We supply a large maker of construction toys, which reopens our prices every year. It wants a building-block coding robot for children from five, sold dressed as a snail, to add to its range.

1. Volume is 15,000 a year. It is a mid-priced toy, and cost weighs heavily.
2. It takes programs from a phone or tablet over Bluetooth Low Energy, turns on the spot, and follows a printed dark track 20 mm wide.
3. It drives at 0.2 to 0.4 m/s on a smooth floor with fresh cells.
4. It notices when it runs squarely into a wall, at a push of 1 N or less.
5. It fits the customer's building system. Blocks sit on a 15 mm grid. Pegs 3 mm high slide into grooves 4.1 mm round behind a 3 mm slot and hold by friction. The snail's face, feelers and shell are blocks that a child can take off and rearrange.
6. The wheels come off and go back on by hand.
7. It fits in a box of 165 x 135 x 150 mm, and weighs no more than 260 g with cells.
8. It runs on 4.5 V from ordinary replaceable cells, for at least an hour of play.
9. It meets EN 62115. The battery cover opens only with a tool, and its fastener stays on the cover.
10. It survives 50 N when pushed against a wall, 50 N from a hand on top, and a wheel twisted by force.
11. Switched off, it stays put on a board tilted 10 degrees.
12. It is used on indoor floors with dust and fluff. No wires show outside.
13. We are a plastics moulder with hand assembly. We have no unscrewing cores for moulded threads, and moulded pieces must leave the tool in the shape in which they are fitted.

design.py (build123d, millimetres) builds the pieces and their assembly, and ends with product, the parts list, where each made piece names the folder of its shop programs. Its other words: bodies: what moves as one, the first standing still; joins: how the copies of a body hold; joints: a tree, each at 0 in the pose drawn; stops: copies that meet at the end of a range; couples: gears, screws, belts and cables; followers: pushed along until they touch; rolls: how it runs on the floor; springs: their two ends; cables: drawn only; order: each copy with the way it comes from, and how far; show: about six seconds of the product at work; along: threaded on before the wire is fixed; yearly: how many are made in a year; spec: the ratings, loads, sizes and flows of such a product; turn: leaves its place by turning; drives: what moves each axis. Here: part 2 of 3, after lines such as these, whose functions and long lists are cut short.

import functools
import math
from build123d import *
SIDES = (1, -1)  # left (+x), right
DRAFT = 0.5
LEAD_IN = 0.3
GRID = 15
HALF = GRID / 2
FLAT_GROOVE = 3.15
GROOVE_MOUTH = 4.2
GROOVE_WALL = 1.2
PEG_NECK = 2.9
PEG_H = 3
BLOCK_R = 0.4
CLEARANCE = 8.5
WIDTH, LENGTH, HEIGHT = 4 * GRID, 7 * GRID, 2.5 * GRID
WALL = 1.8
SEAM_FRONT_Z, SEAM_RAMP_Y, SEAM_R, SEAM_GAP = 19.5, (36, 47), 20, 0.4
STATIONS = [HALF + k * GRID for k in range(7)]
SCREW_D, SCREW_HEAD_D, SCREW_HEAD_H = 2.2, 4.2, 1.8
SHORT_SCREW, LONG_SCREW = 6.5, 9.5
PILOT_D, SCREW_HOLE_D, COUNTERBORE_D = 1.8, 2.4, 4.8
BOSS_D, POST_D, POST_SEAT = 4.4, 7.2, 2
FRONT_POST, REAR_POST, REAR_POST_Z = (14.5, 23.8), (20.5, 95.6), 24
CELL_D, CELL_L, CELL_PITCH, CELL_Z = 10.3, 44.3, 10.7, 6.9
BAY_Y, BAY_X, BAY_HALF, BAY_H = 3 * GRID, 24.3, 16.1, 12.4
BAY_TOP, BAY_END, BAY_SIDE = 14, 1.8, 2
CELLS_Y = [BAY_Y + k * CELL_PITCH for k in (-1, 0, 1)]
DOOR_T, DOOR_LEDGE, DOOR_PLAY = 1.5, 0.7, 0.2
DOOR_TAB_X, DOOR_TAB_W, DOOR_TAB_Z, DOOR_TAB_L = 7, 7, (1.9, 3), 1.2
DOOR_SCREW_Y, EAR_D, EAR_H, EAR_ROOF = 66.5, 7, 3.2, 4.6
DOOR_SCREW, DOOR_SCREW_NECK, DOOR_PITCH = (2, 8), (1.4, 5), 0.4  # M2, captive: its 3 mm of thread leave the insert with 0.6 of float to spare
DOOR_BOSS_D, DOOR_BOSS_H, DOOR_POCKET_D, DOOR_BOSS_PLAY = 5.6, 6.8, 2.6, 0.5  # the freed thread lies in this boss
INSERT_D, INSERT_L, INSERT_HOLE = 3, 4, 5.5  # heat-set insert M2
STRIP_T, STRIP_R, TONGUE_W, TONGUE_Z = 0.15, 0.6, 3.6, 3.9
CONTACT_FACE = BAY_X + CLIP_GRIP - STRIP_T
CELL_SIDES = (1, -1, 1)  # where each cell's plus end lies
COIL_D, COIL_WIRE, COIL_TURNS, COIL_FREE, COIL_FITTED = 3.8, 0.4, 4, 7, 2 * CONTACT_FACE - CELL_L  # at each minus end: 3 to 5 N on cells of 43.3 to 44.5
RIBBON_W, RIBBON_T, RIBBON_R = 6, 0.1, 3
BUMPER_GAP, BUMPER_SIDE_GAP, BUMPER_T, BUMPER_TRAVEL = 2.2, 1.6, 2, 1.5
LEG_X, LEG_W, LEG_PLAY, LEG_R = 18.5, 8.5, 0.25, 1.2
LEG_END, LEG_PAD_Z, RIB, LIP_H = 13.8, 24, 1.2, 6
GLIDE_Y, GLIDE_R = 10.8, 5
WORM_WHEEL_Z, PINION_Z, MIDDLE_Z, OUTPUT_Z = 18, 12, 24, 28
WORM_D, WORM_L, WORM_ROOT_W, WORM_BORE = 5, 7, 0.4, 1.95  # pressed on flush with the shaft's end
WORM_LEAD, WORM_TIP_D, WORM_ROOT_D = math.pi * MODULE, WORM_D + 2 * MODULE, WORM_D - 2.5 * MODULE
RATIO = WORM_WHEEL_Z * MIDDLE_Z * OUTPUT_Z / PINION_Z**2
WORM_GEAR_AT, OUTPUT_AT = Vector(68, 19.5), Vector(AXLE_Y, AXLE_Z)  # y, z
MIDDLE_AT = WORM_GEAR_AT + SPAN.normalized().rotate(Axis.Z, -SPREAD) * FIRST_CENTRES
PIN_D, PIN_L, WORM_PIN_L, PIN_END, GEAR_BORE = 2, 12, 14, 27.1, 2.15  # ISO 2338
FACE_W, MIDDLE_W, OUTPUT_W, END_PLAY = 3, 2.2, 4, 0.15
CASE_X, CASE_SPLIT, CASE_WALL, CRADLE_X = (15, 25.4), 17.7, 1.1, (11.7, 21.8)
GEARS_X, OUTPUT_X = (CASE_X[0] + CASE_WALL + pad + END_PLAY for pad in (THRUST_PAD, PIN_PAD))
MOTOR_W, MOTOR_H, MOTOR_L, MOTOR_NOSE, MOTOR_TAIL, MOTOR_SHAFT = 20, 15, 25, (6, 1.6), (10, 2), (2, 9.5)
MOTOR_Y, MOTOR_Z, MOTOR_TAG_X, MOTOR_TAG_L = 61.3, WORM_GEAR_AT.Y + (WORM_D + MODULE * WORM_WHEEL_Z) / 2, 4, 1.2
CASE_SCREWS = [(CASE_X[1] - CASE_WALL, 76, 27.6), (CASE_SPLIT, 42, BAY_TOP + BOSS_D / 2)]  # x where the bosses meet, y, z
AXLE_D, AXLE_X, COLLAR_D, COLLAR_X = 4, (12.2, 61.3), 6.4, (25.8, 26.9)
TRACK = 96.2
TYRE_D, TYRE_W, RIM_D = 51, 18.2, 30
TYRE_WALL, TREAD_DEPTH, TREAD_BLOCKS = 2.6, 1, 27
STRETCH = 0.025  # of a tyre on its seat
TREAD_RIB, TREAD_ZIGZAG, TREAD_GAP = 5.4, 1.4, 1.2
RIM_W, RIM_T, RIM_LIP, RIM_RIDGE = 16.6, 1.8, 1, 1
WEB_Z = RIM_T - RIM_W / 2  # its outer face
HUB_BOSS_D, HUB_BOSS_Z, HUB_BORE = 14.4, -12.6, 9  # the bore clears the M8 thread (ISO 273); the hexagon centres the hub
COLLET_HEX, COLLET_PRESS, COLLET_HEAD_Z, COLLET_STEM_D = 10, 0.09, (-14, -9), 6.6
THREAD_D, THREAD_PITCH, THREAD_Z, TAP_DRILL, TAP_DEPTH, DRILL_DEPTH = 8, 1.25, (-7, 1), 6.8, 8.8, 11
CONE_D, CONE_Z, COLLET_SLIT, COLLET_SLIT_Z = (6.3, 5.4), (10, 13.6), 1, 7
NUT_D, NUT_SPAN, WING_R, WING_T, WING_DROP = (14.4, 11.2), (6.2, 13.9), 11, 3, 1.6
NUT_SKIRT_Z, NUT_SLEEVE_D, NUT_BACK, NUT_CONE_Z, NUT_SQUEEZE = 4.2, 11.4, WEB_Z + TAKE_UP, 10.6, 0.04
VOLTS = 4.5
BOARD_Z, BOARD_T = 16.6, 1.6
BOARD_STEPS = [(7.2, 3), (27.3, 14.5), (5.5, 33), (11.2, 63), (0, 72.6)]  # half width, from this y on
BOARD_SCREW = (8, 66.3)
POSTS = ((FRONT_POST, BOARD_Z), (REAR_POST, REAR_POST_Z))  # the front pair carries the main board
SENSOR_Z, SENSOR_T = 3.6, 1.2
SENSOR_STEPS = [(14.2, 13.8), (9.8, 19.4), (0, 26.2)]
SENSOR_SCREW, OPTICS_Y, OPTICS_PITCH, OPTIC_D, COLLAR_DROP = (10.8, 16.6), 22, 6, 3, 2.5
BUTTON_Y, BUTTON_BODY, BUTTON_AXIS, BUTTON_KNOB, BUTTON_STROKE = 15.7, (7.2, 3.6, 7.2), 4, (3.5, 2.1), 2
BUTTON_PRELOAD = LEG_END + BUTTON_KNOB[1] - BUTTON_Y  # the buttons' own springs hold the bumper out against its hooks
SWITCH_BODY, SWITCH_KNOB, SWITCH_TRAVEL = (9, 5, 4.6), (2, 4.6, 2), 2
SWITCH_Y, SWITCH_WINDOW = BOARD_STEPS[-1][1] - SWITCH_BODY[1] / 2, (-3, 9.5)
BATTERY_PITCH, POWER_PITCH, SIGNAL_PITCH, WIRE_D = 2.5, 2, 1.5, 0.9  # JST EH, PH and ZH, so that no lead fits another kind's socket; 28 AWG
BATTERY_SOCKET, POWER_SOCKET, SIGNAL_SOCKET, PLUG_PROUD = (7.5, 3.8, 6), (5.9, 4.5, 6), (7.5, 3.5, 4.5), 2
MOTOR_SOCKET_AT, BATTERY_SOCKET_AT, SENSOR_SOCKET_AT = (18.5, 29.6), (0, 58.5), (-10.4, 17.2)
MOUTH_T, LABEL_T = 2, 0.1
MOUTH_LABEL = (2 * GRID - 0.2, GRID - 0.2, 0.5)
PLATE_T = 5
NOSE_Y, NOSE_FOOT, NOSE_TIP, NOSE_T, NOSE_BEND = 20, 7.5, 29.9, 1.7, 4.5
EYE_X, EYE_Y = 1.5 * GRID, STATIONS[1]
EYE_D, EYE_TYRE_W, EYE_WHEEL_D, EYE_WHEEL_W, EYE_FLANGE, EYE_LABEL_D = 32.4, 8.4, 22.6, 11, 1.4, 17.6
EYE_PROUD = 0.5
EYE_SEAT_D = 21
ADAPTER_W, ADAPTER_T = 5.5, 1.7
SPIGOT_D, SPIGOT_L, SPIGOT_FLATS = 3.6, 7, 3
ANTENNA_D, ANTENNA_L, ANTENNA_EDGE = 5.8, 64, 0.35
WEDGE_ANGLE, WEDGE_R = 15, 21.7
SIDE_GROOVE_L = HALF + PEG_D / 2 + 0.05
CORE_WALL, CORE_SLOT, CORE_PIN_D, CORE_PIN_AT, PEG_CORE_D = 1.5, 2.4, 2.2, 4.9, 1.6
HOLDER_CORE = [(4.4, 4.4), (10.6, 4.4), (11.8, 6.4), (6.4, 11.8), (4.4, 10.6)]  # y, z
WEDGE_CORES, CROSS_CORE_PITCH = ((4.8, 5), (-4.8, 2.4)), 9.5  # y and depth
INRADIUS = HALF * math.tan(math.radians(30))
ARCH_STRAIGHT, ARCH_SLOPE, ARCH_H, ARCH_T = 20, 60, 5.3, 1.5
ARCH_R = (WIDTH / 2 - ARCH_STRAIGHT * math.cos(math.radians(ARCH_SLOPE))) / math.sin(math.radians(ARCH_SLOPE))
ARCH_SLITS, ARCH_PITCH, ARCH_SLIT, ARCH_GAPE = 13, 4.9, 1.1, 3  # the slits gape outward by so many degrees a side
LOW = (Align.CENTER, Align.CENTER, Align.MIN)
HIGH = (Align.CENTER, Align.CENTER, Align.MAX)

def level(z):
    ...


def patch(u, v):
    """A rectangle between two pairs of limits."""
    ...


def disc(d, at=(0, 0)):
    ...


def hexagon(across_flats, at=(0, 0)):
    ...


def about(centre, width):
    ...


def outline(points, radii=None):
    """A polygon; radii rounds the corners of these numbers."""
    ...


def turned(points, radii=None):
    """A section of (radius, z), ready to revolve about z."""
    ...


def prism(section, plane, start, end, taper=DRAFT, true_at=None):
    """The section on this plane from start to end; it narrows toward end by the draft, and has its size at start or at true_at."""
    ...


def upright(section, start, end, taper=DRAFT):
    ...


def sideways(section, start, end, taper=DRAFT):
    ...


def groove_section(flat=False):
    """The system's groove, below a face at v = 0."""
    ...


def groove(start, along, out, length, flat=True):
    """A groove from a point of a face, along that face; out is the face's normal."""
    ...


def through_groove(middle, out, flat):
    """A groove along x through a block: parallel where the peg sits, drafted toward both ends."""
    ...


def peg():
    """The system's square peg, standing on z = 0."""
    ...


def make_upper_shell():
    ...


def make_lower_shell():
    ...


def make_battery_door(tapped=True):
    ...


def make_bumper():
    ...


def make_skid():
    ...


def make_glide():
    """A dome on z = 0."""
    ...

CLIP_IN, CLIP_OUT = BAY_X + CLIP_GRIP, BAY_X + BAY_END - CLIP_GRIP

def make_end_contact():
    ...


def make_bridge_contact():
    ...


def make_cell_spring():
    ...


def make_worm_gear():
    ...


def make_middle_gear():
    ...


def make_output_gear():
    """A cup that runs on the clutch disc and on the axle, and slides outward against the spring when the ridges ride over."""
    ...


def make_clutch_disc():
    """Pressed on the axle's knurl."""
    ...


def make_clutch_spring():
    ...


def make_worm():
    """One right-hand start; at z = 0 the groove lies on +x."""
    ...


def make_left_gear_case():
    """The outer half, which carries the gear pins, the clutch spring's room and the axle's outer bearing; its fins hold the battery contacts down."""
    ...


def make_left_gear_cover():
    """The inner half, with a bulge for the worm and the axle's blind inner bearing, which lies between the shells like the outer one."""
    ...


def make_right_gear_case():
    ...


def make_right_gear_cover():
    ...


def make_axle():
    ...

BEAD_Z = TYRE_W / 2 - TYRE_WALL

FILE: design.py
@functools.cache
def make_tyre():
    seat, r, w = RIM_D / 2 * (1 - STRETCH), TYRE_D / 2, TYRE_W / 2
    base, pitch = r - TREAD_DEPTH, 360 / TREAD_BLOCKS
    side = [(seat, w - 0.8), (RIM_D / 2 + 1.2, w - 0.8), (RIM_D / 2 + 1.6, w), (base - 1, w - 0.3), (base - 0.8, w - 0.1), (base - 0.3, w - 0.2), (base, w - 1)]
    crown = [(base - 1, w - 0.5), (r - 0.6, w - 0.5), (r - 0.1, w - 3), (r, TREAD_RIB / 2 + TREAD_ZIGZAG)]
    with BuildPart() as envelope:
        revolve(turned(crown + [(u, -v) for u, v in crown[::-1]], {1: 1, 6: 1}), Axis.Z)
    # A shoulder block points into each bend of the zigzag rib.
    half = math.pi * r / TREAD_BLOCKS - TREAD_GAP / 2
    point = (TREAD_RIB - TREAD_ZIGZAG) / 2 + TREAD_GAP
    block = sideways(outline([(0, point), (half, point + TREAD_ZIGZAG), (half, w), (-half, w), (-half, point + TREAD_ZIGZAG)]), base - 1, r + 1, 0) & envelope.part
    with BuildPart() as rib:
        loft([Rot(0, 0, k * pitch / 2) * (Plane.XZ * patch((base - 0.5, r + 1), about(TREAD_ZIGZAG / 2 * (1 if k % 2 else -1), TREAD_RIB))) for k in range(3)], ruled=True)
        add(envelope.part, mode=Mode.INTERSECT)
    with BuildPart() as tyre:
        revolve(turned(side + [(u, -v) for u, v in side[::-1]]), Axis.Z)
        with PolarLocations(0, TREAD_BLOCKS):
            add([block, Rot(0, 0, pitch / 2) * Rot(180, 0, 0) * block, rib.part])
        hollow = r - TYRE_WALL - 0.2
        revolve(turned([(seat - 1, -BEAD_Z), (hollow, -BEAD_Z), (hollow, BEAD_Z), (seat - 1, BEAD_Z)], {1: 2, 2: 2}), Axis.Z, mode=Mode.SUBTRACT)
    return tyre.part


@functools.cache
def make_hub():
    """A deep dish."""
    seat, w, inner, boss = RIM_D / 2, RIM_W / 2, RIM_D / 2 - RIM_T - 0.5, HUB_BOSS_D / 2
    ridge = BEAD_Z - 0.1  # keeps the tyre's beads apart
    section = [
        (seat, w - 0.3), (seat - 0.3, w), (inner + 0.2, w - RIM_LIP), (inner, WEB_Z), (HUB_BORE / 2, WEB_Z),
        (HUB_BORE / 2, HUB_BOSS_Z), (boss, HUB_BOSS_Z), (boss + 0.1, -w),
        (seat - 0.4, -w), (seat, -w + 0.4), (seat, -ridge), (seat + RIM_RIDGE - 0.1, -ridge + 0.3), (seat + RIM_RIDGE, 0), (seat + RIM_RIDGE - 0.1, ridge - 0.3), (seat, ridge)]
    with BuildPart() as hub:
        revolve(turned(section), Axis.Z)
        add(upright(hexagon(COLLET_HEX - COLLET_PRESS), *COLLET_HEAD_Z, 0), mode=Mode.SUBTRACT)
        loft([level(HUB_BOSS_Z + k * LEAD_IN) * hexagon(COLLET_HEX - COLLET_PRESS + 2 * (1 - k) * LEAD_IN) for k in (0, 1)], ruled=True, mode=Mode.SUBTRACT)
    return hub.part


@functools.cache
def make_collet(stock=0.0):
    """Four jaws grip the axle; all but their tips is. stock: what the moulded blank has over the thread."""
    thread, stem, grip, slack = THREAD_D / 2, COLLET_STEM_D / 2, AXLE_D / 2 - 0.02, AXLE_D / 2 + 0.02
    foot, shoulder = COLLET_HEAD_Z
    with BuildPart() as collet:
        add(prism(hexagon(COLLET_HEX), Plane.XY, foot, shoulder, true_at=HUB_BOSS_Z))
        revolve(turned([(0, shoulder), (thread + stock, shoulder), (thread + stock / 3, THREAD_Z[1]), (stem, THREAD_Z[1] + thread - stem),
                        *((d / 2, z) for d, z in zip(CONE_D, CONE_Z)), (0, CONE_Z[1])]), Axis.Z)
        revolve(turned([(0, foot), (slack + 0.6, foot), (slack + 0.2, foot + 0.5), (slack, COLLET_SLIT_Z), (grip, COLLET_SLIT_Z + 1), (grip, CONE_Z[1]), (0, CONE_Z[1])]), Axis.Z, mode=Mode.SUBTRACT)
        slit = upright(patch(about(0, THREAD_D + 1), about(0, COLLET_SLIT)), COLLET_SLIT_Z, GRID, -DRAFT)
        add([slit, Rot(0, 0, 90) * slit], mode=Mode.SUBTRACT)
    return collet.part


@functools.cache
def make_hub_nut(tapped=True):
    """Its cone closes the collet's jaws on the axle, by 0.15 a turn; its sleeve stands clear of the hub's web. The moulded blank's bore has draft."""
    back, (shoulder, front), sleeve = NUT_BACK, NUT_SPAN, NUT_SLEEVE_D / 2
    core, tip = TAP_DRILL / 2, CONE_D[1] / 2 - NUT_SQUEEZE
    mouth = tip + (CONE_D[0] - CONE_D[1]) / 2 * (CONE_Z[1] - NUT_CONE_Z) / (CONE_Z[1] - CONE_Z[0])
    wing = [(-WING_R, NUT_SKIRT_Z), (WING_R, NUT_SKIRT_Z), (WING_R, front - WING_DROP), (NUT_D[1] / 2 - 0.6, front - 0.2), (-NUT_D[1] / 2 + 0.6, front - 0.2), (-WING_R, front - WING_DROP)]
    with BuildPart() as nut:
        extrude(turned(wing, {2: 1, 5: 1}), amount=WING_T / 2, both=True)
        fillet([edge for edge in nut.edges().filter_by(Plane.XZ) if edge.center().Z > NUT_SKIRT_Z], BLOCK_R)
        revolve(turned([(0, back), (sleeve, back), (sleeve + 0.1, NUT_SKIRT_Z), (NUT_D[0] / 2 - 0.2, NUT_SKIRT_Z), (NUT_D[0] / 2, shoulder), (NUT_D[1] / 2, front), (0, front)], {5: 0.5}), Axis.Z)
        revolve(turned([(0, back), (THREAD_D / 2 + LEAD_IN, back), (core, back + LEAD_IN + THREAD_D / 2 - core), (core if tapped else core - 0.1, back + DRILL_DEPTH), (COLLET_STEM_D / 2, CONE_Z[0]),
                        (mouth, NUT_CONE_Z), (tip, CONE_Z[1]), (tip + LEAD_IN, front), (0, front)]), Axis.Z, mode=Mode.SUBTRACT)
        if tapped:
            add(upright(disc(THREAD_D), back, back + TAP_DEPTH, 0), mode=Mode.SUBTRACT)
    return nut.part


# ---------------------------------------------------------------- building blocks
@functools.cache
def make_mouth_plate():
    with BuildPart() as plate:
        Box(2 * GRID, GRID, MOUTH_T, align=LOW)
        fillet(plate.edges().filter_by(Axis.Z), BLOCK_R / 2)
        with Locations(*[Pos(s * HALF, 0) * Rot(180, 0, 0) for s in SIDES]):
            add(peg())
    return plate.part


@functools.cache
def make_mouth_label():
    with BuildPart() as label:
        with BuildSketch():
            RectangleRounded(*MOUTH_LABEL)
        extrude(amount=LABEL_T)
    return label.part


@functools.cache
def make_nose():
    """Drawn in y and z from its rear lower edge."""
    tip, foot = -NOSE_TIP, -NOSE_FOOT
    side = [(tip, 0), (tip + NOSE_T, 0), (tip + NOSE_T, 6.95), (foot - 2, 10.1), (-4.6, 9.2), (-4.6, 6), (foot, 6), (foot, 0), (0, 0), (0, GRID), (-3.8, GRID), (-9.9, 11.8), (tip, 8.4)]
    with BuildPart() as nose:
        with BuildSketch(mode=Mode.PRIVATE) as section:
            add(outline(side, {2: NOSE_BEND - NOSE_T, 3: 3, 11: 3, 12: NOSE_BEND}))
            add(outline([(-7.4, 11.3), (-1.3, 10.9), (-1.3, 13.7), (-3.5, 13.7)], {0: 0.4}), mode=Mode.SUBTRACT)
        add([sideways(section.sketch, 0, s * HALF) for s in SIDES])
        for face in nose.faces().filter_by(Axis.X):
            fillet(face.outer_wire().edges(), BLOCK_R)
        add(through_groove((0, foot / 2, 0), (0, 0, -1), flat=False) + through_groove((0, 0, HALF), (0, 1, 0), flat=True), mode=Mode.SUBTRACT)
    return nose.part


@functools.cache
def make_nose_block():
    """Stands on a peg, and carries the nose in front and the cross plate behind."""
    with BuildPart() as block:
        Box(GRID, PLATE_T, GRID, align=LOW)
        fillet(block.edges().filter_by(Axis.X), BLOCK_R / 2)
        add(groove((-GRID, PLATE_T / 2, HALF), (1, 0, 0), (0, 1, 0), 2 * GRID), mode=Mode.SUBTRACT)
        add([sideways(disc(2.4, (0, z)), -HALF, HALF, 0) for z in (2.7, GRID - 2.7)], mode=Mode.SUBTRACT)
        with Locations(Rot(180, 0, 0), Pos(0, -PLATE_T / 2, HALF) * Rot(90, 0, 0)):
            add(peg())
    return block.part


@functools.cache
def make_cross_plate():
    with BuildPart() as plate:
        Box(2 * GRID - 0.1, PLATE_T, GRID, align=LOW)
        fillet(plate.edges().filter_by(Axis.Z), BLOCK_R)
        add([upright(patch(about(k * CROSS_CORE_PITCH, CROSS_CORE_PITCH - RIB), about(0, 2.2)), 0, GRID - CORE_WALL) for k in (-1, 0, 1)], mode=Mode.SUBTRACT)  # cores
        with Locations(Pos(0, -PLATE_T / 2, HALF) * Rot(90, 0, 0)):
            add(peg())
    return plate.part


@functools.cache
def make_eye_block():
    """A cube with four grooves and a peg at each end."""
    with BuildPart() as block:
        with BuildSketch():
            RectangleRounded(GRID, GRID, BLOCK_R)
            with PolarLocations(HALF, 4):
                add(groove_section(), rotation=-90, mode=Mode.SUBTRACT)
            with GridLocations(2 * CORE_PIN_AT, 2 * CORE_PIN_AT, 2, 2):
                Circle(CORE_PIN_D / 2, mode=Mode.SUBTRACT)
        extrude(amount=HALF, both=True)
        with Locations(Pos(0, 0, HALF), Pos(0, 0, -HALF) * Rot(180, 0, 0)):
            add(peg())
        add([upright(disc(PEG_CORE_D), s * (HALF + PEG_H), 0) for s in SIDES], mode=Mode.SUBTRACT)
    return block.part


@functools.cache
def make_eye_holder():
    """A quarter round with a groove in each flat and one in its outer side."""
    with BuildPart() as holder:
        with BuildSketch(Plane.YZ):
            Circle(GRID)
            add(patch((0, GRID), (0, GRID)), mode=Mode.INTERSECT)
        extrude(amount=HALF, both=True)
        fillet(holder.edges().filter_by(GeomType.CIRCLE), BLOCK_R)
        add(groove((-GRID, HALF, 0), (1, 0, 0), (0, 0, -1), 2 * GRID), mode=Mode.SUBTRACT)
        add(groove((-GRID, 0, HALF), (1, 0, 0), (0, -1, 0), 2 * GRID), mode=Mode.SUBTRACT)
        add(groove((HALF, -1, HALF), (0, 1, 0), (1, 0, 0), SIDE_GROOVE_L + 1), mode=Mode.SUBTRACT)
        add(sideways(patch((-1, FLAT_GROOVE + 0.1), about(HALF, GROOVE_MOUTH)), HALF - FLAT_GROOVE, GRID, 0), mode=Mode.SUBTRACT)
        cores = [disc(3, (2.6, 2.6)), disc(2.6, (12.3, 2.4)), disc(2.6, (2.4, 12.3))]
        add([sideways(core, HALF, CORE_WALL - HALF) for core in cores], mode=Mode.SUBTRACT)
        add(sideways(outline(HOLDER_CORE, dict.fromkeys(range(len(HOLDER_CORE)), 0.8)), -HALF, HALF - FLAT_GROOVE - GROOVE_WALL), mode=Mode.SUBTRACT)
    return holder.part


@functools.cache
def make_angle_block():
    """The 60 degree block about its middle: a groove on top, a peg on each other face."""
    with BuildPart() as block:
        with BuildSketch(Plane.XZ) as section:
            RegularPolygon(2 * INRADIUS, 3, rotation=-90)
            fillet(section.vertices(), BLOCK_R / 2)
            with Locations((0, INRADIUS)):
                add(groove_section(), mode=Mode.SUBTRACT)
        extrude(amount=HALF, both=True)
        cores = [disc(3.2, (0, -2.9)), *(disc(1.4, (s * 4.1, 2.3)) for s in SIDES)]
        add([prism(core, Plane.XZ, -HALF, HALF - CORE_WALL) for core in cores], mode=Mode.SUBTRACT)
        with Locations(*[Rot(0, s * 120, 0) * Pos(0, 0, INRADIUS) for s in SIDES]):
            add(peg())
    return block.part


WEDGE_TOP = Pos(0, -WEDGE_R, 0) * Rot(WEDGE_ANGLE, 0, 0) * Pos(0, WEDGE_R, 0)


@functools.cache
def make_wedge_block():
    """The 15 degree block: a peg below, a groove across its sloping top."""
    top = [tuple((WEDGE_TOP * Pos(0, v, 0)).position)[1:] for v in (HALF, -HALF)]
    with BuildPart() as block:
        add(sideways(outline([(-HALF, 0), (HALF, 0), *top], {k: BLOCK_R / 2 for k in range(4)}), -HALF, HALF, 0))
        add(WEDGE_TOP * groove((-GRID, 0, 0), (1, 0, 0), (0, 0, 1), 2 * GRID, flat=False), mode=Mode.SUBTRACT)
        for y, depth in WEDGE_CORES:
            add(upright(patch(about(0, GRID - 2 * CORE_WALL), about(y, CORE_SLOT)), 0, depth), mode=Mode.SUBTRACT)
        with Locations(Rot(180, 0, 0)):
            add(peg())
    return block.part


def spigot_section(d, flats):
    with BuildSketch() as section:
        Circle(d / 2)
        Rectangle(d + 1, flats, mode=Mode.INTERSECT)
    return section.sketch


@functools.cache
def make_peg_adapter():
    """A peg under a square collar. The factory presses its spigot into an antenna or an eye wheel for good."""
    with BuildPart() as adapter:
        extrude(spigot_section(SPIGOT_D + 0.09, SPIGOT_FLATS), amount=ADAPTER_T + SPIGOT_L)
        chamfer(adapter.edges().group_by(Axis.Z)[-1], LEAD_IN)
        with BuildSketch():
            RectangleRounded(ADAPTER_W, ADAPTER_W, BLOCK_R)
        extrude(amount=ADAPTER_T)
        with Locations(Rot(180, 0, 0)):
            add(peg())
    return adapter.part


@functools.cache
def make_antenna():
    """A tube between two peg adapters."""
    length, seat = ANTENNA_L - 2 * ADAPTER_T, SPIGOT_L + LEAD_IN
    with BuildPart() as tube:
        Cylinder(ANTENNA_D / 2, length, align=LOW)
        chamfer(tube.edges().filter_by(GeomType.CIRCLE), ANTENNA_EDGE)
        for end, way in ((0, 1), (length, -1)):
            add([upright(spigot_section(SPIGOT_D, SPIGOT_FLATS + 0.06), end, end + way * seat, 0), upright(disc(SPIGOT_FLATS), end + way * seat, length / 2)], mode=Mode.SUBTRACT)
    return tube.part


@functools.cache
def make_eye_wheel():
    """Its face is closed."""
    r, seat, w, hub = EYE_WHEEL_D / 2, EYE_SEAT_D / 2, EYE_WHEEL_W, SPIGOT_D / 2
    section = [(0, w), (r, w), (r, w - EYE_FLANGE), (seat, w - EYE_FLANGE), (seat, w - EYE_PROUD - EYE_TYRE_W), (seat - 0.1, 0.4), (seat - 0.5, 0), (seat - 1.5, 0), (seat - 1.7, w - 1.6),
               (hub + 1.6, w - 1.6), (hub + 1.5, 0), (hub + LEAD_IN, 0), (hub, LEAD_IN), (hub, SPIGOT_L + 0.2), (hub - 0.2, w - 1.6), (0, w - 1.6)]
    with BuildPart() as wheel:
        revolve(turned(section, {1: 0.8}), Axis.Z)
    return wheel.part


@functools.cache
def make_eye_tyre():
    seat, r, w = EYE_SEAT_D / 2 * (1 - STRETCH), EYE_D / 2, EYE_TYRE_W
    with BuildPart() as tyre:
        flange, step = EYE_WHEEL_D / 2 * (1 - STRETCH), w - EYE_FLANGE + EYE_PROUD
        revolve(turned([(seat, 0), (r, 0), (r, w), (flange, w), (flange, step), (seat, step)], {1: 0.4, 2: 0.4}), Axis.Z)
    return tyre.part


@functools.cache
def make_eye_label():
    with BuildPart() as label:
        Cylinder(EYE_LABEL_D / 2, LABEL_T, align=LOW)
    return label.part


ARCH_CENTRE = ARCH_STRAIGHT * math.sin(math.radians(ARCH_SLOPE)) - ARCH_R * math.cos(math.radians(ARCH_SLOPE))
ARCH_BEND = ARCH_R * math.radians(ARCH_SLOPE)


def on_arch(run):
    """The place on the arch's underside so far from its crown, z outward."""
    bent = max(-ARCH_BEND, min(ARCH_BEND, run))
    return Pos(0, 0, ARCH_CENTRE) * Rot(0, math.degrees(bent / ARCH_R), 0) * Pos(run - bent, 0, ARCH_R)


def arch_band(low, high, past=0.0):
    """The arch's side view between two heights over its underside."""
    end = ARCH_BEND + ARCH_STRAIGHT + past
    rows = [[tuple((on_arch(run) * Pos(0, 0, h)).position)[::2] for run in (-end, -ARCH_BEND, 0, ARCH_BEND, end)] for h in (low, high)]
    with BuildSketch() as band:
        with BuildLine():
            for row in rows:
                ThreePointArc(*row[1:4])
            for k in SIDES:
                Polyline(rows[0][2 - k], rows[0][2 - 2 * k], rows[1][2 - 2 * k], rows[1][2 - k])
        make_face()
    return band.sketch


def arch_slits(top):
    """Slits from either edge in turn cross the floor as far as the other wall."""
    side = [(ARCH_SLIT / 2 + z * math.tan(math.radians(ARCH_GAPE)), z) for z in (-1, top)]
    blade = prism(outline(side + [(-x, z) for x, z in side[::-1]]), Plane.XZ, -HALF - 1, HALF - ARCH_T, true_at=0)
    return [on_arch((k - ARCH_SLITS // 2) * ARCH_PITCH) * Rot(0, 0, 180 * k) * blade for k in range(ARCH_SLITS)]


@functools.cache
def make_arch():  # moulded bent as it sits, not flat
    with BuildPart() as arch:
        add([prism(arch_band(0, ARCH_H), Plane.XZ, 0, s * HALF) for s in SIDES])
        extrude(Plane.XZ * arch_band(ARCH_T, ARCH_H + 1, 1), amount=HALF - ARCH_T, both=True, mode=Mode.SUBTRACT)
        add(arch_slits(ARCH_H + 1), mode=Mode.SUBTRACT)
        with Locations(*[on_arch(s * (ARCH_BEND + ARCH_STRAIGHT - HALF)) * Rot(180, 0, 0) for s in SIDES]):
            add(peg())
            Box(PEG_NECK, PEG_NECK, ARCH_T / 2, align=HIGH)
    return arch.part


# ---------------------------------------------------------------- boards
def board_corners(steps):
    half = [p for (x, y), (_, end) in zip(steps, steps[1:]) for p in ((x, y), (x, end))]
    return half + [(-x, y) for x, y in half[::-1]]


BOARD_R = 1
BOARD_HOLES = [(s * x, y) for s in SIDES for x, y in (FRONT_POST, BOARD_SCREW)]


def bare_board(steps, holes, thickness):
    corners = board_corners(steps)
    with BuildPart() as board:
        with BuildSketch():
            add(outline(corners, {k: BOARD_R for k in range(len(corners))}))
            with Locations(*holes):
                Circle(SCREW_HOLE_D / 2, mode=Mode.SUBTRACT)
        extrude(amount=thickness)
    return board.part


@functools.cache
def make_main_board():
    return bare_board(BOARD_STEPS, BOARD_HOLES, BOARD_T)


@functools.cache
def make_sensor_board():
    """It lies parts downward, turned over about y."""
    return bare_board(SENSOR_STEPS, [(-SENSOR_SCREW[0], SENSOR_SCREW[1])], SENSOR_T)


# ---------------------------------------------------------------- bought parts
def pan_screw(d, length, head_d, head_h, point):
    r = d / 2
    with BuildPart() as screw:
        revolve(turned([(0, -length), (0.2 if point > 1 else r - point, -length), (r, point - length), (r, 0), (head_d / 2, 0), (head_d / 2, head_h * 0.55), (head_d * 0.32, head_h), (0, head_h)]), Axis.Z)
        with Locations((0, 0, head_h)):
            Box(d, 0.5, 2, mode=Mode.SUBTRACT)
            Box(0.5, d, 2, mode=Mode.SUBTRACT)
    return screw.part


def make_short_screw():
    return pan_screw(SCREW_D, SHORT_SCREW, SCREW_HEAD_D, SCREW_HEAD_H, 1.76)


def make_long_screw():
    return pan_screw(SCREW_D, LONG_SCREW, SCREW_HEAD_D, SCREW_HEAD_H, 1.76)


def make_door_screw():
    with BuildPart() as screw:
        add(pan_screw(*DOOR_SCREW, 4, 1.6, 0.24))
        revolve(Plane.XZ * patch((DOOR_SCREW_NECK[0] / 2, DOOR_SCREW[0]), (0, -DOOR_SCREW_NECK[1])), Axis.Z, mode=Mode.SUBTRACT)
    return screw.part


def make_door_insert():
    with BuildPart() as insert:
        Cylinder(INSERT_D / 2, INSERT_L, align=HIGH)
        Hole(DOOR_SCREW[0] / 2)
    return insert.part


def make_gear_pin(length=PIN_L):
    with BuildPart() as pin:
        Cylinder(PIN_D / 2, length, align=LOW)
        chamfer(pin.edges().filter_by(GeomType.CIRCLE), 0.2)
    return pin.part


def make_worm_gear_pin():
    return make_gear_pin(WORM_PIN_L)


def make_cell():
    with BuildPart() as cell:
        Cylinder(CELL_D / 2, CELL_L - 1.2, align=LOW)
        chamfer(cell.edges().filter_by(GeomType.CIRCLE), 0.4)
        Cylinder(1.85, CELL_L, align=LOW)
    return cell.part


def make_cell_ribbon():
    """Glued to the bay's front wall, it runs behind the cells; a pull on its tail, which lies under the door, lifts them out."""
    front, rear, top, bottom = BAY_Y - BAY_HALF, BAY_Y + BAY_HALF - 0.05, BAY_H - 0.05, DOOR_T + 0.05
    rows = [[(front + t, DOOR_TAB_Z[1] + 1), (front + t, top - t), (rear - t, top - t), (rear - t, bottom + t), (BAY_Y, bottom + t)] for t in (0, RIBBON_T)]
    radii = dict.fromkeys((1, 2, 3), RIBBON_R) | dict.fromkeys((6, 7, 8), RIBBON_R - RIBBON_T)
    with BuildPart() as ribbon:
        extrude(Plane.YZ * outline(rows[0] + rows[1][::-1], radii), amount=RIBBON_W / 2, both=True)
    return ribbon.part


def make_motor():
    """The can of a 130-size motor with its two solder tags; the shaft leaves along +z."""
    with BuildPart() as motor:
        with BuildSketch():
            Circle(MOTOR_W / 2)
            Rectangle(MOTOR_W, MOTOR_H, mode=Mode.INTERSECT)
        extrude(amount=-MOTOR_L)
        Cylinder(MOTOR_NOSE[0] / 2, MOTOR_NOSE[1], align=LOW)
        Cylinder(MOTOR_TAIL[0] / 2, MOTOR_L + MOTOR_TAIL[1], align=HIGH)
        with Locations(*[(s * MOTOR_TAG_X, 0, -MOTOR_L - MOTOR_TAIL[1]) for s in SIDES]):
            Box(0.4, 1.8, MOTOR_TAG_L, align=HIGH)
        Cylinder(MOTOR_SHAFT[0] / 2 + 0.02, 2 * MOTOR_L, mode=Mode.SUBTRACT)
        with Locations((0, 0, -3)):
            Cylinder(6.6, MOTOR_L - 6, align=HIGH, mode=Mode.SUBTRACT)
    return motor.part


def make_rotor():
    with BuildPart() as rotor:
        with Locations((0, 0, MOTOR_SHAFT[1])):
            Cylinder(MOTOR_SHAFT[0] / 2, MOTOR_SHAFT[1] + MOTOR_L - 0.1, align=HIGH)
        with Locations((0, 0, -3.1)):
            Cylinder(6.3, MOTOR_L - 6.2, align=HIGH)
    return rotor.part


def make_button():
    """A right-angle detector switch on the board's top; its front is y = 0."""
    with BuildPart() as body:
        Box(*BUTTON_BODY, align=(Align.CENTER, Align.MIN, Align.MIN))
        add(prism(disc(BUTTON_KNOB[0] + 0.1, (0, BUTTON_AXIS)), Plane.XZ, 0, -BUTTON_STROKE - 1, 0), mode=Mode.SUBTRACT)
    return body.part


def make_button_knob():
    with BuildPart() as knob:
        add(prism(disc(BUTTON_KNOB[0], (0, BUTTON_AXIS)), Plane.XZ, BUTTON_KNOB[1], -1, 0))
    return knob.part


def make_power_switch():
    with BuildPart() as body:
        Box(*SWITCH_BODY, align=LOW)
        with Locations((0, SWITCH_BODY[1] / 2, SWITCH_BODY[2] / 2)):
            Box(SWITCH_KNOB[0] + SWITCH_TRAVEL, 3, SWITCH_KNOB[2] + 0.1, mode=Mode.SUBTRACT)
    return body.part


def make_power_knob():
    with BuildPart() as knob:
        with Locations((0, SWITCH_BODY[1] / 2 - 1.45, SWITCH_BODY[2] / 2)):
            Box(SWITCH_KNOB[0], SWITCH_KNOB[1] + 1.45, SWITCH_KNOB[2], align=(Align.CENTER, Align.MIN, Align.CENTER))
    return knob.part


def socket(size):
    """A shrouded header with a slot for the plug's key."""
    with BuildPart() as shroud:
        Box(*size, align=LOW)
        with Locations((0, 0, 1.5)):
            Box(size[0] - 1, size[1] - 1, size[2], align=LOW, mode=Mode.SUBTRACT)
        with Locations((0, -size[1] / 2, 1.5)):
            Box(1.3, 2, size[2], align=LOW, mode=Mode.SUBTRACT)
    return shroud.part


def plug(size):
    with BuildPart() as housing:
        with Locations((0, 0, 1.5)):
            Box(size[0] - 0.98, size[1] - 0.98, size[2] - 1.5, align=LOW)
        with Locations((0, -size[1] / 2 + 0.5, 2)):
            Box(1.1, 1, size[2] - 2, align=LOW)
        with Locations((0, 0, size[2])):
            Box(size[0], size[1], PLUG_PROUD, align=LOW)
    return housing.part


def make_optic():
    """A 3 mm infrared diode, its flange on z = 0."""
    r = OPTIC_D / 2
    with BuildPart() as optic:
        revolve(turned([(0, 0), (r + 0.4, 0), (r + 0.4, 1), (r, 1), (r, 5.2), (0, 5.2)], {4: r - 0.05}), Axis.Z)
    return optic.part


# ---------------------------------------------------------------- places
CHASSIS = Pos(0, 0, CLEARANCE)
DECK = CHASSIS * Pos(0, 0, HEIGHT)
ON_BOARD = CHASSIS * Pos(0, 0, BOARD_Z + BOARD_T)
FLIP = Rot(180, 0, 0)


def heading(v):
    return math.degrees(math.atan2(v.Y, v.X))


def meshing(turn, teeth, line, other):
    """The turn of a gear of other teeth that lies along line from a gear with this turn."""
    return line + 180 + 180 / other - (turn - line) * teeth / other


WORM_GEAR_TURN = 90  # a tooth points at the worm
MIDDLE_TURN = meshing(WORM_GEAR_TURN, PINION_Z, heading(MIDDLE_AT - WORM_GEAR_AT), MIDDLE_Z)
OUTPUT_TURN = meshing(MIDDLE_TURN, PINION_Z, heading(OUTPUT_AT - MIDDLE_AT), OUTPUT_Z)


def outward(s, x, at, turn=0.0):
    """A place on the line through (y, z) on side s, with z pointing outward and x turned from +y toward +z."""
    return CHASSIS * Location(Plane((s * x, *tuple(at)[:2]), x_dir=(0, math.cos(math.radians(turn)), math.sin(math.radians(turn))), z_dir=(s, 0, 0)))


def motor_place(s):
    return CHASSIS * Pos(s * CASE_SPLIT, MOTOR_Y, MOTOR_Z) * Rot(-90, 0, 0)


def worm_place(s):
    """Flush with the shaft's end, and turned so that the groove lies over the worm gear's top tooth."""
    start = MOTOR_SHAFT[1] - WORM_L
    return motor_place(s) * Pos(0, 0, start) * Rot(0, 0, 90 - 360 * (WORM_GEAR_AT.X - MOTOR_Y - start) / WORM_LEAD)


def wheel_place(s):
    return outward(s, TRACK / 2, OUTPUT_AT)

def holder_place(s):
    """On the right the holder is turned over, so that its side groove faces out."""
    return DECK * Location(Plane((s * EYE_X, EYE_Y - HALF, GRID), x_dir=(s, 0, 0), z_dir=(0, 0, 1) if s > 0 else (0, 1, 0)))


def eye_place(s):
    return DECK * Pos(s * EYE_X, EYE_Y - HALF, GRID + HALF) * Rot(90, 0, 0)


def ear_place(s):
    return DECK * Pos(s * (EYE_X + HALF + INRADIUS), EYE_Y, GRID + HALF) * Rot(0, s * 30, 0)


def antenna_place(s):
    return ear_place(s) * Pos(0, 0, INRADIUS) * WEDGE_TOP


def contact_place(s, y):
    return CHASSIS * Pos(0, y, 0) * Rot(0, 0, 90 - 90 * s)


def cell_place(s, y, behind=0.0):
    """So far behind the minus end of a cell whose plus end lies on side s."""
    return contact_place(s, y) * Pos(CONTACT_FACE - CELL_L - behind, 0, CELL_Z) * Rot(0, 90, 0)


MOUTH = DECK * Pos(0, 0, -HALF) * Rot(90, 0, 0)
POWER_SOCKETS = [ON_BOARD * Pos(s * MOTOR_SOCKET_AT[0], MOTOR_SOCKET_AT[1]) for s in SIDES]
BATTERY_INLET = ON_BOARD * Pos(*BATTERY_SOCKET_AT) * Rot(0, 0, 90)

if __name__ == "__main__":
    short_screw, long_screw, gear_pin, cell, optic = make_short_screw(), make_long_screw(), make_gear_pin(), make_cell(), make_optic()
    motor, rotor, worm_gear_pin, button, button_knob = make_motor(), make_rotor(), make_worm_gear_pin(), make_button(), make_button_knob()
    power_socket, power_plug = socket(POWER_SOCKET), plug(POWER_SOCKET)
    assembly = Compound(children=[
        CHASSIS * make_lower_shell(),  # Lower shell-1
        CHASSIS * make_upper_shell(),  # Upper shell-1
        CHASSIS * make_battery_door(),  # Battery door-1
        CHASSIS * Pos(0, DOOR_SCREW_Y, SCREW_HEAD_H) * FLIP * make_door_screw(),  # Door screw-1
        CHASSIS * Pos(0, DOOR_SCREW_Y, DOOR_BOSS_H) * FLIP * make_door_insert(),  # Door insert-1
        *[CHASSIS * Pos(s * x, y, top - POST_SEAT) * FLIP * long_screw for (x, y), top in POSTS for s in SIDES],  # Shell screw
        CHASSIS * make_skid(),  # Skid-1
        Pos(0, GLIDE_Y, 0) * make_glide(),  # Glide-1
        CHASSIS * Pos(0, GLIDE_Y, WALL) * short_screw,  # Glide screw-1
        CHASSIS * make_bumper(),  # Bumper-1
        *[cell_place(s, y) * cell for s, y in zip(CELL_SIDES, CELLS_Y)],  # Cell
        *[cell_place(s, y, COIL_FITTED) * make_cell_spring() for s, y in zip(CELL_SIDES, CELLS_Y)],  # Cell spring
        CHASSIS * make_cell_ribbon(),  # Cell ribbon-1
        *[contact_place(s, BAY_Y - s * CELL_PITCH / 2) * make_bridge_contact() for s in SIDES],  # Bridge contact
        *[contact_place(s, BAY_Y + s * CELL_PITCH) * make_end_contact() for s in SIDES],  # End contact
        CHASSIS * make_left_gear_case(),  # Left gear case-1
        CHASSIS * make_left_gear_cover(),  # Left gear cover-1
        CHASSIS * make_right_gear_case(),  # Right gear case-1
        CHASSIS * make_right_gear_cover(),  # Right gear cover-1
        *[outward(s, CASE_X[1], CASE_SCREWS[0][1:]) * short_screw for s in SIDES],  # Case screw
        *[outward(s, CRADLE_X[1], CASE_SCREWS[1][1:]) * long_screw for s in SIDES],  # Cradle screw
        *[outward(s, PIN_END - PIN_L, MIDDLE_AT) * gear_pin for s in SIDES],  # Gear pin
        *[outward(s, PIN_END - WORM_PIN_L, WORM_GEAR_AT) * worm_gear_pin for s in SIDES],  # Worm gear pin
        *[motor_place(s) * motor for s in SIDES],  # Motor
        *[motor_place(s) * rotor for s in SIDES],  # Rotor
        *[worm_place(s) * make_worm() for s in SIDES],  # Worm
        *[outward(s, GEARS_X, WORM_GEAR_AT, WORM_GEAR_TURN) * make_worm_gear() for s in SIDES],  # Worm gear
        *[outward(s, OUTPUT_X, MIDDLE_AT, MIDDLE_TURN) * make_middle_gear() for s in SIDES],  # Middle gear
        *[outward(s, OUTPUT_X, OUTPUT_AT, OUTPUT_TURN) * make_output_gear() for s in SIDES],  # Output gear
        *[outward(s, GEARS_X, OUTPUT_AT, OUTPUT_TURN) * make_clutch_disc() for s in SIDES],  # Clutch disc
        *[outward(s, OUTPUT_X + OUTPUT_W, OUTPUT_AT) * make_clutch_spring() for s in SIDES],  # Clutch spring
        *[outward(s, AXLE_X[0], OUTPUT_AT) * make_axle() for s in SIDES],  # Axle
        *[wheel_place(s) * make_hub() for s in SIDES],  # Hub
        *[wheel_place(s) * make_collet() for s in SIDES],  # Collet
        *[wheel_place(s) * make_hub_nut() for s in SIDES],  # Hub nut
        *[wheel_place(s) * Rot(0, 0, 180) * make_tyre() for s in SIDES],  # Tyre
        CHASSIS * Pos(0, 0, BOARD_Z) * make_main_board(),  # Main board-1
        CHASSIS * Pos(0, 0, SENSOR_Z + SENSOR_T) * Rot(0, 180, 0) * make_sensor_board(),  # Sensor board-1
        *[ON_BOARD * Pos(s * BOARD_SCREW[0], BOARD_SCREW[1]) * short_screw for s in SIDES],  # Board screw
        CHASSIS * Pos(*SENSOR_SCREW, SENSOR_Z + SENSOR_T) * short_screw,  # Board screw-3
        CHASSIS * Pos(0, OPTICS_Y, SENSOR_Z) * FLIP * optic,  # Infrared emitter-1
        *[CHASSIS * Pos(s * OPTICS_PITCH, OPTICS_Y, SENSOR_Z) * FLIP * optic for s in SIDES],  # Infrared receiver
        *[ON_BOARD * Pos(s * LEG_X, BUTTON_Y) * button for s in SIDES],  # Button
        *[ON_BOARD * Pos(s * LEG_X, BUTTON_Y + BUTTON_PRELOAD) * button_knob for s in SIDES],  # Button knob
        ON_BOARD * Pos(0, SWITCH_Y) * make_power_switch(),  # Power switch-1
        ON_BOARD * Pos(SWITCH_TRAVEL / 2, SWITCH_Y) * make_power_knob(),  # Power knob-1
        *[place * power_socket for place in POWER_SOCKETS],  # Power socket
        *[place * power_plug for place in POWER_SOCKETS],  # Power plug
        BATTERY_INLET * socket(BATTERY_SOCKET),  # Battery socket-1
        BATTERY_INLET * plug(BATTERY_SOCKET),  # Battery plug-1
        ON_BOARD * Pos(*SENSOR_SOCKET_AT) * socket(SIGNAL_SOCKET),  # Sensor socket-1
        ON_BOARD * Pos(*SENSOR_SOCKET_AT) * plug(SIGNAL_SOCKET),  # Sensor plug-1
        MOUTH * make_mouth_plate(),  # Mouth plate-1
        MOUTH * Pos(0, 0, MOUTH_T) * make_mouth_label(),  # Mouth label-1
        DECK * Pos(0, NOSE_Y, 0) * make_nose(),  # Nose-1
        DECK * Pos(0, NOSE_Y + PLATE_T / 2, 0) * make_nose_block(),  # Nose block-1
        DECK * Pos(0, NOSE_Y + 1.5 * PLATE_T, 0) * make_cross_plate(),  # Cross plate-1
        *[DECK * Pos(s * EYE_X, EYE_Y, HALF) * make_eye_block() for s in SIDES],  # Eye block
        *[holder_place(s) * make_eye_holder() for s in SIDES],  # Eye holder
        *[eye_place(s) * make_peg_adapter() for s in SIDES],  # Peg adapter
        *[antenna_place(s) * make_peg_adapter() for s in SIDES],  # Peg adapter
        *[antenna_place(s) * Pos(0, 0, ANTENNA_L) * FLIP * make_peg_adapter() for s in SIDES],  # Peg adapter
        *[eye_place(s) * Pos(0, 0, ADAPTER_T) * make_eye_wheel() for s in SIDES],  # Eye wheel
        *[eye_place(s) * Pos(0, 0, ADAPTER_T + EYE_WHEEL_W - EYE_PROUD - EYE_TYRE_W) * make_eye_tyre() for s in SIDES],  # Eye tyre
        *[eye_place(s) * Pos(0, 0, ADAPTER_T + EYE_WHEEL_W) * make_eye_label() for s in SIDES],  # Eye label
        *[ear_place(s) * make_angle_block() for s in SIDES],  # Angle block
        *[DECK * Pos(s * EYE_X, STATIONS[6], INRADIUS) * Rot(0, s * ARCH_SLOPE, 0) * make_angle_block() for s in SIDES],  # Angle block
        *[ear_place(s) * Pos(0, 0, INRADIUS) * make_wedge_block() for s in SIDES],  # Wedge block
        *[antenna_place(s) * Pos(0, 0, ADAPTER_T) * make_antenna() for s in SIDES],  # Antenna
        DECK * Pos(0, STATIONS[6], 0) * make_arch(),  # Arch-1
    ])


# ---------------------------------------------------------------- product
RED, YELLOW, GREEN, BLUE, BLACK, WHITE = "#c2261f plastic", "#f5c410 plastic", "#0b9a35 plastic", "#1b6fd0 plastic", "#222325 plastic", "#eeeae0 plastic"
ABS, PA, POM, STRIP, WIRE, CONTACT_WIRE = "ABS", "PA6", "acetal (POM)", "stainless spring steel 301", "stainless steel 304", "spring steel"
MADE = {
    "Lower shell": (ABS, RED), "Upper shell": (ABS, RED), "Battery door": (ABS, RED), "Bumper": (ABS, YELLOW), "Skid": (PA, RED), "Glide": (POM, BLACK),
    "Cell spring": (CONTACT_WIRE, "nickel"), "Bridge contact": (STRIP, "nickel"), "End contact": (STRIP, "nickel"),
    "Left gear case": (PA, WHITE), "Left gear cover": (PA, WHITE), "Right gear case": (PA, WHITE), "Right gear cover": (PA, WHITE),
    "Worm": (POM, WHITE), "Worm gear": (PA, WHITE), "Middle gear": (POM, WHITE), "Output gear": (PA, WHITE), "Axle": ("cold-heading steel C10C", "nickel"),
    "Clutch disc": (POM, WHITE), "Clutch spring": (WIRE, "stainless steel"),
    "Hub": (PA, YELLOW), "Collet": (PA, YELLOW), "Hub nut": (PA, YELLOW), "Tyre": ("TPE", "black rubber"), "Main board": ("FR4", "green"), "Sensor board": ("FR4", "green"),
    "Mouth plate": (ABS, RED), "Mouth label": ("PET", "#7fd862 plastic"), "Nose": (ABS, GREEN), "Nose block": (PA, RED), "Cross plate": (PA, RED),
    "Eye block": (PA, RED), "Eye holder": (PA, RED), "Peg adapter": (PA, BLACK), "Eye wheel": (PA, GREEN), "Eye tyre": ("TPE", "black rubber"), "Eye label": ("PET", BLACK),
    "Angle block": (PA, RED), "Wedge block": (PA, RED), "Antenna": (PA, BLACK), "Arch": (PA, BLUE),
}
MOTOR_RPM, MOTOR_STALL = 10000, 2.5  # unloaded; mN m
EFFICIENCY = 0.35  # of the worm, which locks itself, and two spur stages
MOTOR_OHMS, DRIVER_OHMS = 6, 1  # the winding; the bridge and the motor's fuse
WHEEL_STALL = MOTOR_STALL / 1000 * RATIO * EFFICIENCY * MOTOR_OHMS / (MOTOR_OHMS + DRIVER_OHMS)
MOTOR = f"brushed DC motor, size 130, knurled shaft, {VOLTS} V, {MOTOR_RPM} rpm, stall {MOTOR_STALL} mN m at 0.75 A"
BUTTON = "detector push switch 7 x 7, right angle, closes at 0.7 mm of its 2 mm travel, 0.15 N, 12 V 50 mA, spring return"
SWITCH = "slide switch SPDT, right angle, 2 mm travel, detented, 12 V 0.3 A"
pieces = {name: {"folder": name.lower().replace(" ", "_"), "material": material, "finish": finish} for name, (material, finish) in MADE.items()}
pieces["Bridge contact"]["flexible"] = pieces["End contact"]["flexible"] = True
pieces["Collet"]["flexible"] = True  # only its four jaws give; head, seat and thread are rigid
pieces["Collet"]["threads"] = [{"male": True, "d": THREAD_D, "pitch": THREAD_PITCH, "from": [0, 0, THREAD_Z[1]], "to": [0, 0, THREAD_Z[0]]}]
pieces["Hub nut"]["threads"] = [{"male": False, "d": THREAD_D, "pitch": THREAD_PITCH, "from": [0, 0, NUT_BACK], "to": [0, 0, NUT_BACK + TAP_DEPTH]}]
pieces["Battery door"]["threads"] = [{"male": False, "d": DOOR_SCREW[0], "pitch": DOOR_PITCH, "from": [0, DOOR_SCREW_Y, SCREW_HEAD_H], "to": [0, DOOR_SCREW_Y, EAR_H]}]
pieces |= {
    **{name: {"bought": f"TAPPING {SCREW_D}x{LONG_SCREW}"} for name in ("Shell screw", "Cradle screw")},
    **{name: {"bought": f"TAPPING {SCREW_D}x{SHORT_SCREW}"} for name in ("Case screw", "Board screw", "Glide screw")},
    "Door screw": {"bought": "captive pan head screw M2 x 8, 3 mm of thread, cross recess, waisted shank", "finish": "zinc steel", "material": "steel", "grams": 0.2,
                   "threads": [{"male": True, "d": DOOR_SCREW[0], "pitch": DOOR_PITCH, "from": [0, 0, -DOOR_SCREW_NECK[1]], "to": [0, 0, -DOOR_SCREW[1]]}]},
    "Door insert": {"bought": f"INSERT M{DOOR_SCREW[0]}x{INSERT_L}"}, "Gear pin": {"bought": f"ISO2338 {PIN_D}x{PIN_L}"}, "Cell": {"bought": "CELL AAA", "grams": 11.5},
    "Worm gear pin": {"bought": f"ISO2338 {PIN_D}x{WORM_PIN_L}"},
    "Cell ribbon": {"bought": f"woven polyester ribbon, {RIBBON_W} wide, cut to 64", "finish": "black fabric", "material": "fabric", "grams": 0.05},
    "Motor": {"bought": MOTOR, "finish": "zinc steel", "material": "steel", "grams": 12},
    "Rotor": {"bought": MOTOR, "finish": "steel", "material": "steel", "grams": 5},
    "Button": {"bought": BUTTON, "finish": "steel", "material": "PA6", "grams": 0.3},
    "Button knob": {"bought": BUTTON, "finish": BLACK, "material": "PA6", "grams": 0.05},
    "Power switch": {"bought": SWITCH, "finish": "steel", "material": "steel", "grams": 0.6},
    "Power knob": {"bought": SWITCH, "finish": BLACK, "material": "PA6", "grams": 0.05},
    "Power socket": {"bought": "JST B2B-PH-K header, 2 poles, 2 A", "finish": WHITE, "material": "PA6", "grams": 0.15},
    "Power plug": {"bought": "JST PHR-2 plug, 2 poles, 2 A", "finish": WHITE, "material": "PA6", "grams": 0.15},
    "Battery socket": {"bought": "JST B2B-EH-A header, 2 poles, 3 A", "finish": WHITE, "material": "PA6", "grams": 0.2},
    "Battery plug": {"bought": "JST EHR-2 plug, 2 poles, 3 A", "finish": WHITE, "material": "PA6", "grams": 0.15},
    "Sensor socket": {"bought": "JST B4B-ZR header, 4 poles, 1 A", "finish": WHITE, "material": "PA6", "grams": 0.15},
    "Sensor plug": {"bought": "JST ZHR-4 plug, 4 poles, 1 A", "finish": WHITE, "material": "PA6", "grams": 0.15},
    "Infrared emitter": {"bought": "infrared LED 3 mm, 940 nm, 60 degree beam, 1.2 V 20 mA", "finish": "clear", "material": "epoxy", "grams": 0.1},
    "Infrared receiver": {"bought": "infrared photodiode 3 mm, 940 nm", "finish": BLACK, "material": "epoxy", "grams": 0.1},
}


def spot(x, y, z):
    """A point of the chassis, in the product's frame."""
    return [x, y, z + CLEARANCE]


def wire(colour, *points):
    """Points are (x, y, z, direction) in the chassis."""
    return {"d": WIRE_D, "finish": f"{colour} plastic", "through": [["frame", spot(*p[:3]), list(p[3])] for p in points]}


def put(*copies, way=None, travel=30):
    return {"put": list(copies)} | ({"from": list(way), "travel": travel} if way else {})


UP, DOWN, AHEAD, ASTERN = (0, 0, 1), (0, 0, -1), (0, -1, 0), (0, 1, 0)
NAMED_SIDES = [(1, 1, "left"), (-1, 2, "right")]
SPRUNG_CONTACTS = [("Cell spring-1", "End contact-2"), ("Cell spring-2", "Bridge contact-1"), ("Cell spring-3", "Bridge contact-2")]
bodies, joints, couples, drives = {"frame": []}, [], [], []
joins = [
    ["Door insert-1", "Lower shell-1", "press"],  # melted in, and held by its knurls
    *([part, "Main board-1", "solder"] for part in ("Power switch-1", "Battery socket-1", "Sensor socket-1", "Power socket-1", "Power socket-2")),
    ["Infrared emitter-1", "Sensor board-1", "solder"], ["Mouth label-1", "Mouth plate-1", "glue"], ["Cell ribbon-1", "Lower shell-1", "glue"],
    *([spring, contact, "solder"] for spring, contact in SPRUNG_CONTACTS),
    # The plugs hold by their friction locks, and pull off by hand
    ["Battery plug-1", "Battery socket-1", "press"], ["Sensor plug-1", "Sensor socket-1", "press"], *([f"Power plug-{n}", f"Power socket-{n}", "press"] for n in (1, 2)),
    # A peg is slid along its groove by hand, holds there by friction, and slides out again
    ["Mouth plate-1", "Upper shell-1", "press"], ["Nose block-1", "Upper shell-1", "press"], ["Nose-1", "Nose block-1", "press"], ["Cross plate-1", "Nose block-1", "press"]]
drive_steps, wheel_steps, face_steps = [], [], []
for s, n, side in NAMED_SIDES:
    out, inward, case, cover = (s, 0, 0), (-s, 0, 0), f"{side.title()} gear case-1", f"{side.title()} gear cover-1"
    pins, screws = [f"Gear pin-{n}", f"Worm gear pin-{n}"], [f"Case screw-{n}", f"Cradle screw-{n}"]
    bodies |= {
        f"{side} wheel": [f"{name}-{n}" for name in ("Axle", "Clutch disc", "Output gear", "Clutch spring", "Hub", "Collet", "Hub nut", "Tyre")], f"{side} middle gear": [f"Middle gear-{n}"],
        f"{side} worm gear": [f"Worm gear-{n}"], f"{side} rotor": [f"Rotor-{n}", f"Worm-{n}"], f"{side} button": [f"Button knob-{n}"]}
    joints += [
        *({"name": f"{side} {name}", "type": "hinge", "on": "frame", "moves": f"{side} {name}", "at": spot(s * CASE_SPLIT, at.X, at.Y), "axis": [1, 0, 0]}
          for name, at in (("wheel", OUTPUT_AT), ("middle gear", MIDDLE_AT), ("worm gear", WORM_GEAR_AT))),
        {"name": f"{side} rotor", "type": "hinge", "on": "frame", "moves": f"{side} rotor", "at": spot(s * CASE_SPLIT, MOTOR_Y, MOTOR_Z), "axis": [0, 1, 0]},
        {"name": f"{side} button", "type": "slide", "on": "frame", "moves": f"{side} button", "at": spot(s * LEG_X, BUTTON_Y, BOARD_Z + BOARD_T + BUTTON_AXIS), "axis": [0, 1, 0],
         "range": [-BUTTON_PRELOAD, BUTTON_STROKE - BUTTON_PRELOAD]}]
    couples += [
        {"follows": f"{side} middle gear", "drive": f"{side} wheel", "ratio": -OUTPUT_Z / PINION_Z, "between": [f"Middle gear-{n}", f"Output gear-{n}"]},
        {"follows": f"{side} worm gear", "drive": f"{side} middle gear", "ratio": -MIDDLE_Z / PINION_Z, "between": [f"Worm gear-{n}", f"Middle gear-{n}"]},
        {"follows": f"{side} rotor", "drive": f"{side} worm gear", "ratio": WORM_WHEEL_Z, "between": [f"Worm-{n}", f"Worm gear-{n}"]}]
    drives.append({"joint": f"{side} wheel", "by": [f"Motor-{n}", f"Rotor-{n}"], "rated": round(WHEEL_STALL / 3, 3), "peak": round(WHEEL_STALL, 3), "speed": round(6 * MOTOR_RPM / RATIO), "brake": False})
    joins += [[f"{a}-{n}", f"{b}-{n}", "press"] for a, b in (
        ("Worm", "Rotor"), ("Clutch disc", "Axle"), ("Collet", "Hub"), ("Eye wheel", "Peg adapter"),
        ("Tyre", "Hub"), ("Eye tyre", "Eye wheel"),  # stretched over their rims
        # Pegs go together and come apart by hand
        ("Eye holder", "Eye block"), ("Peg adapter", "Eye holder"), ("Angle block", "Eye holder"), ("Wedge block", "Angle block"))]
    joins += [
        *([pin, case, "press"] for pin in pins), [f"Collet-{n}", f"Axle-{n}", "clamp"], [f"Bridge contact-{n}", "Lower shell-1", "clamp"], [f"End contact-{n}", "Lower shell-1", "clamp"],
        [f"Button-{n}", "Main board-1", "solder"], [f"Infrared receiver-{n}", "Sensor board-1", "solder"], [f"Eye label-{n}", f"Eye wheel-{n}", "glue"],
        [f"Peg adapter-{n + 2}", f"Antenna-{n}", "press"], [f"Peg adapter-{n + 4}", f"Antenna-{n}", "press"],
        # Pegs, slid in by hand
        [f"Eye block-{n}", "Upper shell-1", "press"], [f"Peg adapter-{n + 2}", f"Wedge block-{n}", "press"], [f"Angle block-{n + 2}", "Upper shell-1", "press"], ["Arch-1", f"Angle block-{n + 2}", "press"]]
    drive_steps += [
        {"group": f"{side} drive", "steps": [
            put(case), put(*pins, way=inward), put(f"Middle gear-{n}", way=inward),
            {"group": f"{side} axle", "steps": [put(f"Axle-{n}"), *(put(f"{name}-{n}", way=inward) for name in ("Clutch spring", "Output gear", "Clutch disc"))]},
            put(f"@{side} axle", way=inward, travel=55),
            put(f"Worm gear-{n}", way=inward),
            {"group": f"{side} motor", "steps": [put(f"Motor-{n}", f"Rotor-{n}"), put(f"Worm-{n}", way=ASTERN)]}, put(f"@{side} motor", way=inward),
            put(cover, way=inward), put(*screws, way=out)]},  # the train is greased before the cover goes on
        put(f"@{side} drive", way=UP, travel=40)]
    wheel_steps += [
        {"group": f"{side} rim", "steps": [put(f"Hub-{n}"), put(f"Collet-{n}", way=inward), put(f"Tyre-{n}", way=inward)]}, put(f"@{side} rim", way=out), put(f"Hub nut-{n}", way=out)]
    lean = antenna_place(s)
    rod, slide = tuple(Plane(lean).z_dir), tuple(Plane(lean).x_dir * s)
    face_steps += [
        put(f"Eye block-{n}", way=out),
        # The eye leaves the factory as one unit with its peg.
        {"group": f"{side} eye", "steps": [put(f"Eye wheel-{n}"), put(f"Peg adapter-{n}", way=ASTERN), put(f"Eye tyre-{n}", way=ASTERN), put(f"Eye label-{n}", way=AHEAD)]},
        {"group": f"{side} holder", "steps": [put(f"Eye holder-{n}"), put(f"Angle block-{n}", way=AHEAD if s > 0 else DOWN), put(f"@{side} eye", way=inward, travel=45)]},
        put(f"@{side} holder", way=out, travel=45),
        put(f"Wedge block-{n}", way=ASTERN),
        {"group": f"{side} antenna", "steps": [put(f"Antenna-{n}"), put(f"Peg adapter-{n + 4}", way=rod), put(f"Peg adapter-{n + 2}", way=[-v for v in rod])]}, put(f"@{side} antenna", way=slide),
        put(f"Angle block-{n + 2}", way=out)]
bodies |= {"bumper": ["Bumper-1"], "power switch": ["Power knob-1"]}
joints += [
    # Hit at a corner, the bumper also rocks in the play of its legs and works one button only
    {"name": "bumper", "type": "slide", "on": "frame", "moves": "bumper", "at": spot(0, 0, SEAM_FRONT_Z), "axis": [0, 1, 0], "range": [0, BUMPER_TRAVEL]},
    {"name": "power switch", "type": "slide", "on": "frame", "moves": "power switch", "at": spot(0, SWITCH_Y, BOARD_Z + BOARD_T + SWITCH_BODY[2] / 2), "axis": [-1, 0, 0],
     "range": [0, SWITCH_TRAVEL], "holds_by": ["Power switch-1", "Power knob-1"]}]

# Electrics
#   Cells, 3 x AAA, 4.5 V, 1.35 A with both motors stalled: red and black wires from the end contacts to plug J1, then the
#     resettable fuse and two MOSFETs back to back, which are fully on from 2.5 V. The slide switch turns these off, which stops both drives; they also block reversed cells.
#   VM, 4.5 V: a bridge of four MOSFETs for each motor, good for 4 A, which drives both ways, brakes or coasts, and is interlocked so that
#     no state of its two inputs shorts the supply; a pair of wires from J2 and from J3.
#     Each motor has a capacitor and a two-way clamp diode at its socket, and its own resettable fuse, which holds 0.25 A and trips from 0.5 A: it runs on 0.2 A and stalls at 0.65 A.
#   +3V0, 250 mA from the MCP1700: radio module, the bridges' inputs, status lamp, and through J4 the track sensor's emitter, 12 mA.
#   Inputs: the two infrared receivers through J4's four wires; the bumper's buttons stand on the main board.
BATTERY_PLUG_TOP, PLUG_TOP, SENSOR_PLUG_TOP = (BOARD_Z + BOARD_T + size[2] + PLUG_PROUD for size in (BATTERY_SOCKET, POWER_SOCKET, SIGNAL_SOCKET))
TAG_Y, TAG_TOP, DUCT_Z, RISER_X = MOTOR_Y - MOTOR_L - MOTOR_TAIL[1] - MOTOR_TAG_L / 2, MOTOR_Z + 0.9, 16, 6.6
LOOP_X, LOOP_Z, BEND_R = 6, 31.1, 3.2
CONTACT_X, SOLDER_Y = CLIP_OUT + STRIP_T + WIRE_D / 2, 1.2  # the wire is soldered to the clip's back, beside its pilot hole
cables = []
# Each motor's leads lie in a loop over the board, so that the plug can be held aside and pushed in without strain on the tags.
for s in SIDES:
    for k, colour in zip(SIDES, ("red", "black")):
        pin, tag, y, z = MOTOR_SOCKET_AT[0] + k * POWER_PITCH / 2, CASE_SPLIT + k * MOTOR_TAG_X, MOTOR_SOCKET_AT[1], LOOP_Z + k * 0.6
        cables.append(wire(
            colour, (s * pin, y, PLUG_TOP, UP), (s * (pin - BEND_R - 1), y - 0.7, z, (-s, -0.25, 0)), (s * LOOP_X, TAG_Y - 2 * BEND_R - 0.3, z, (-s, 0, 0)),
            (s * (LOOP_X - BEND_R), TAG_Y - BEND_R - 0.3, z, ASTERN), (s * LOOP_X, TAG_Y - 0.3, z, (s, 0, 0)), (s * (tag - BEND_R - 0.5), TAG_Y - 0.2, z, (s, 0, 0)), (s * tag, TAG_Y, TAG_TOP, DOWN)))
# Both battery leads rise on the left of the board's neck; they and their plug lie to that side while the board goes in.
CROSSING_Y, CROSSING_Z = 55, BAY_TOP + 0.6
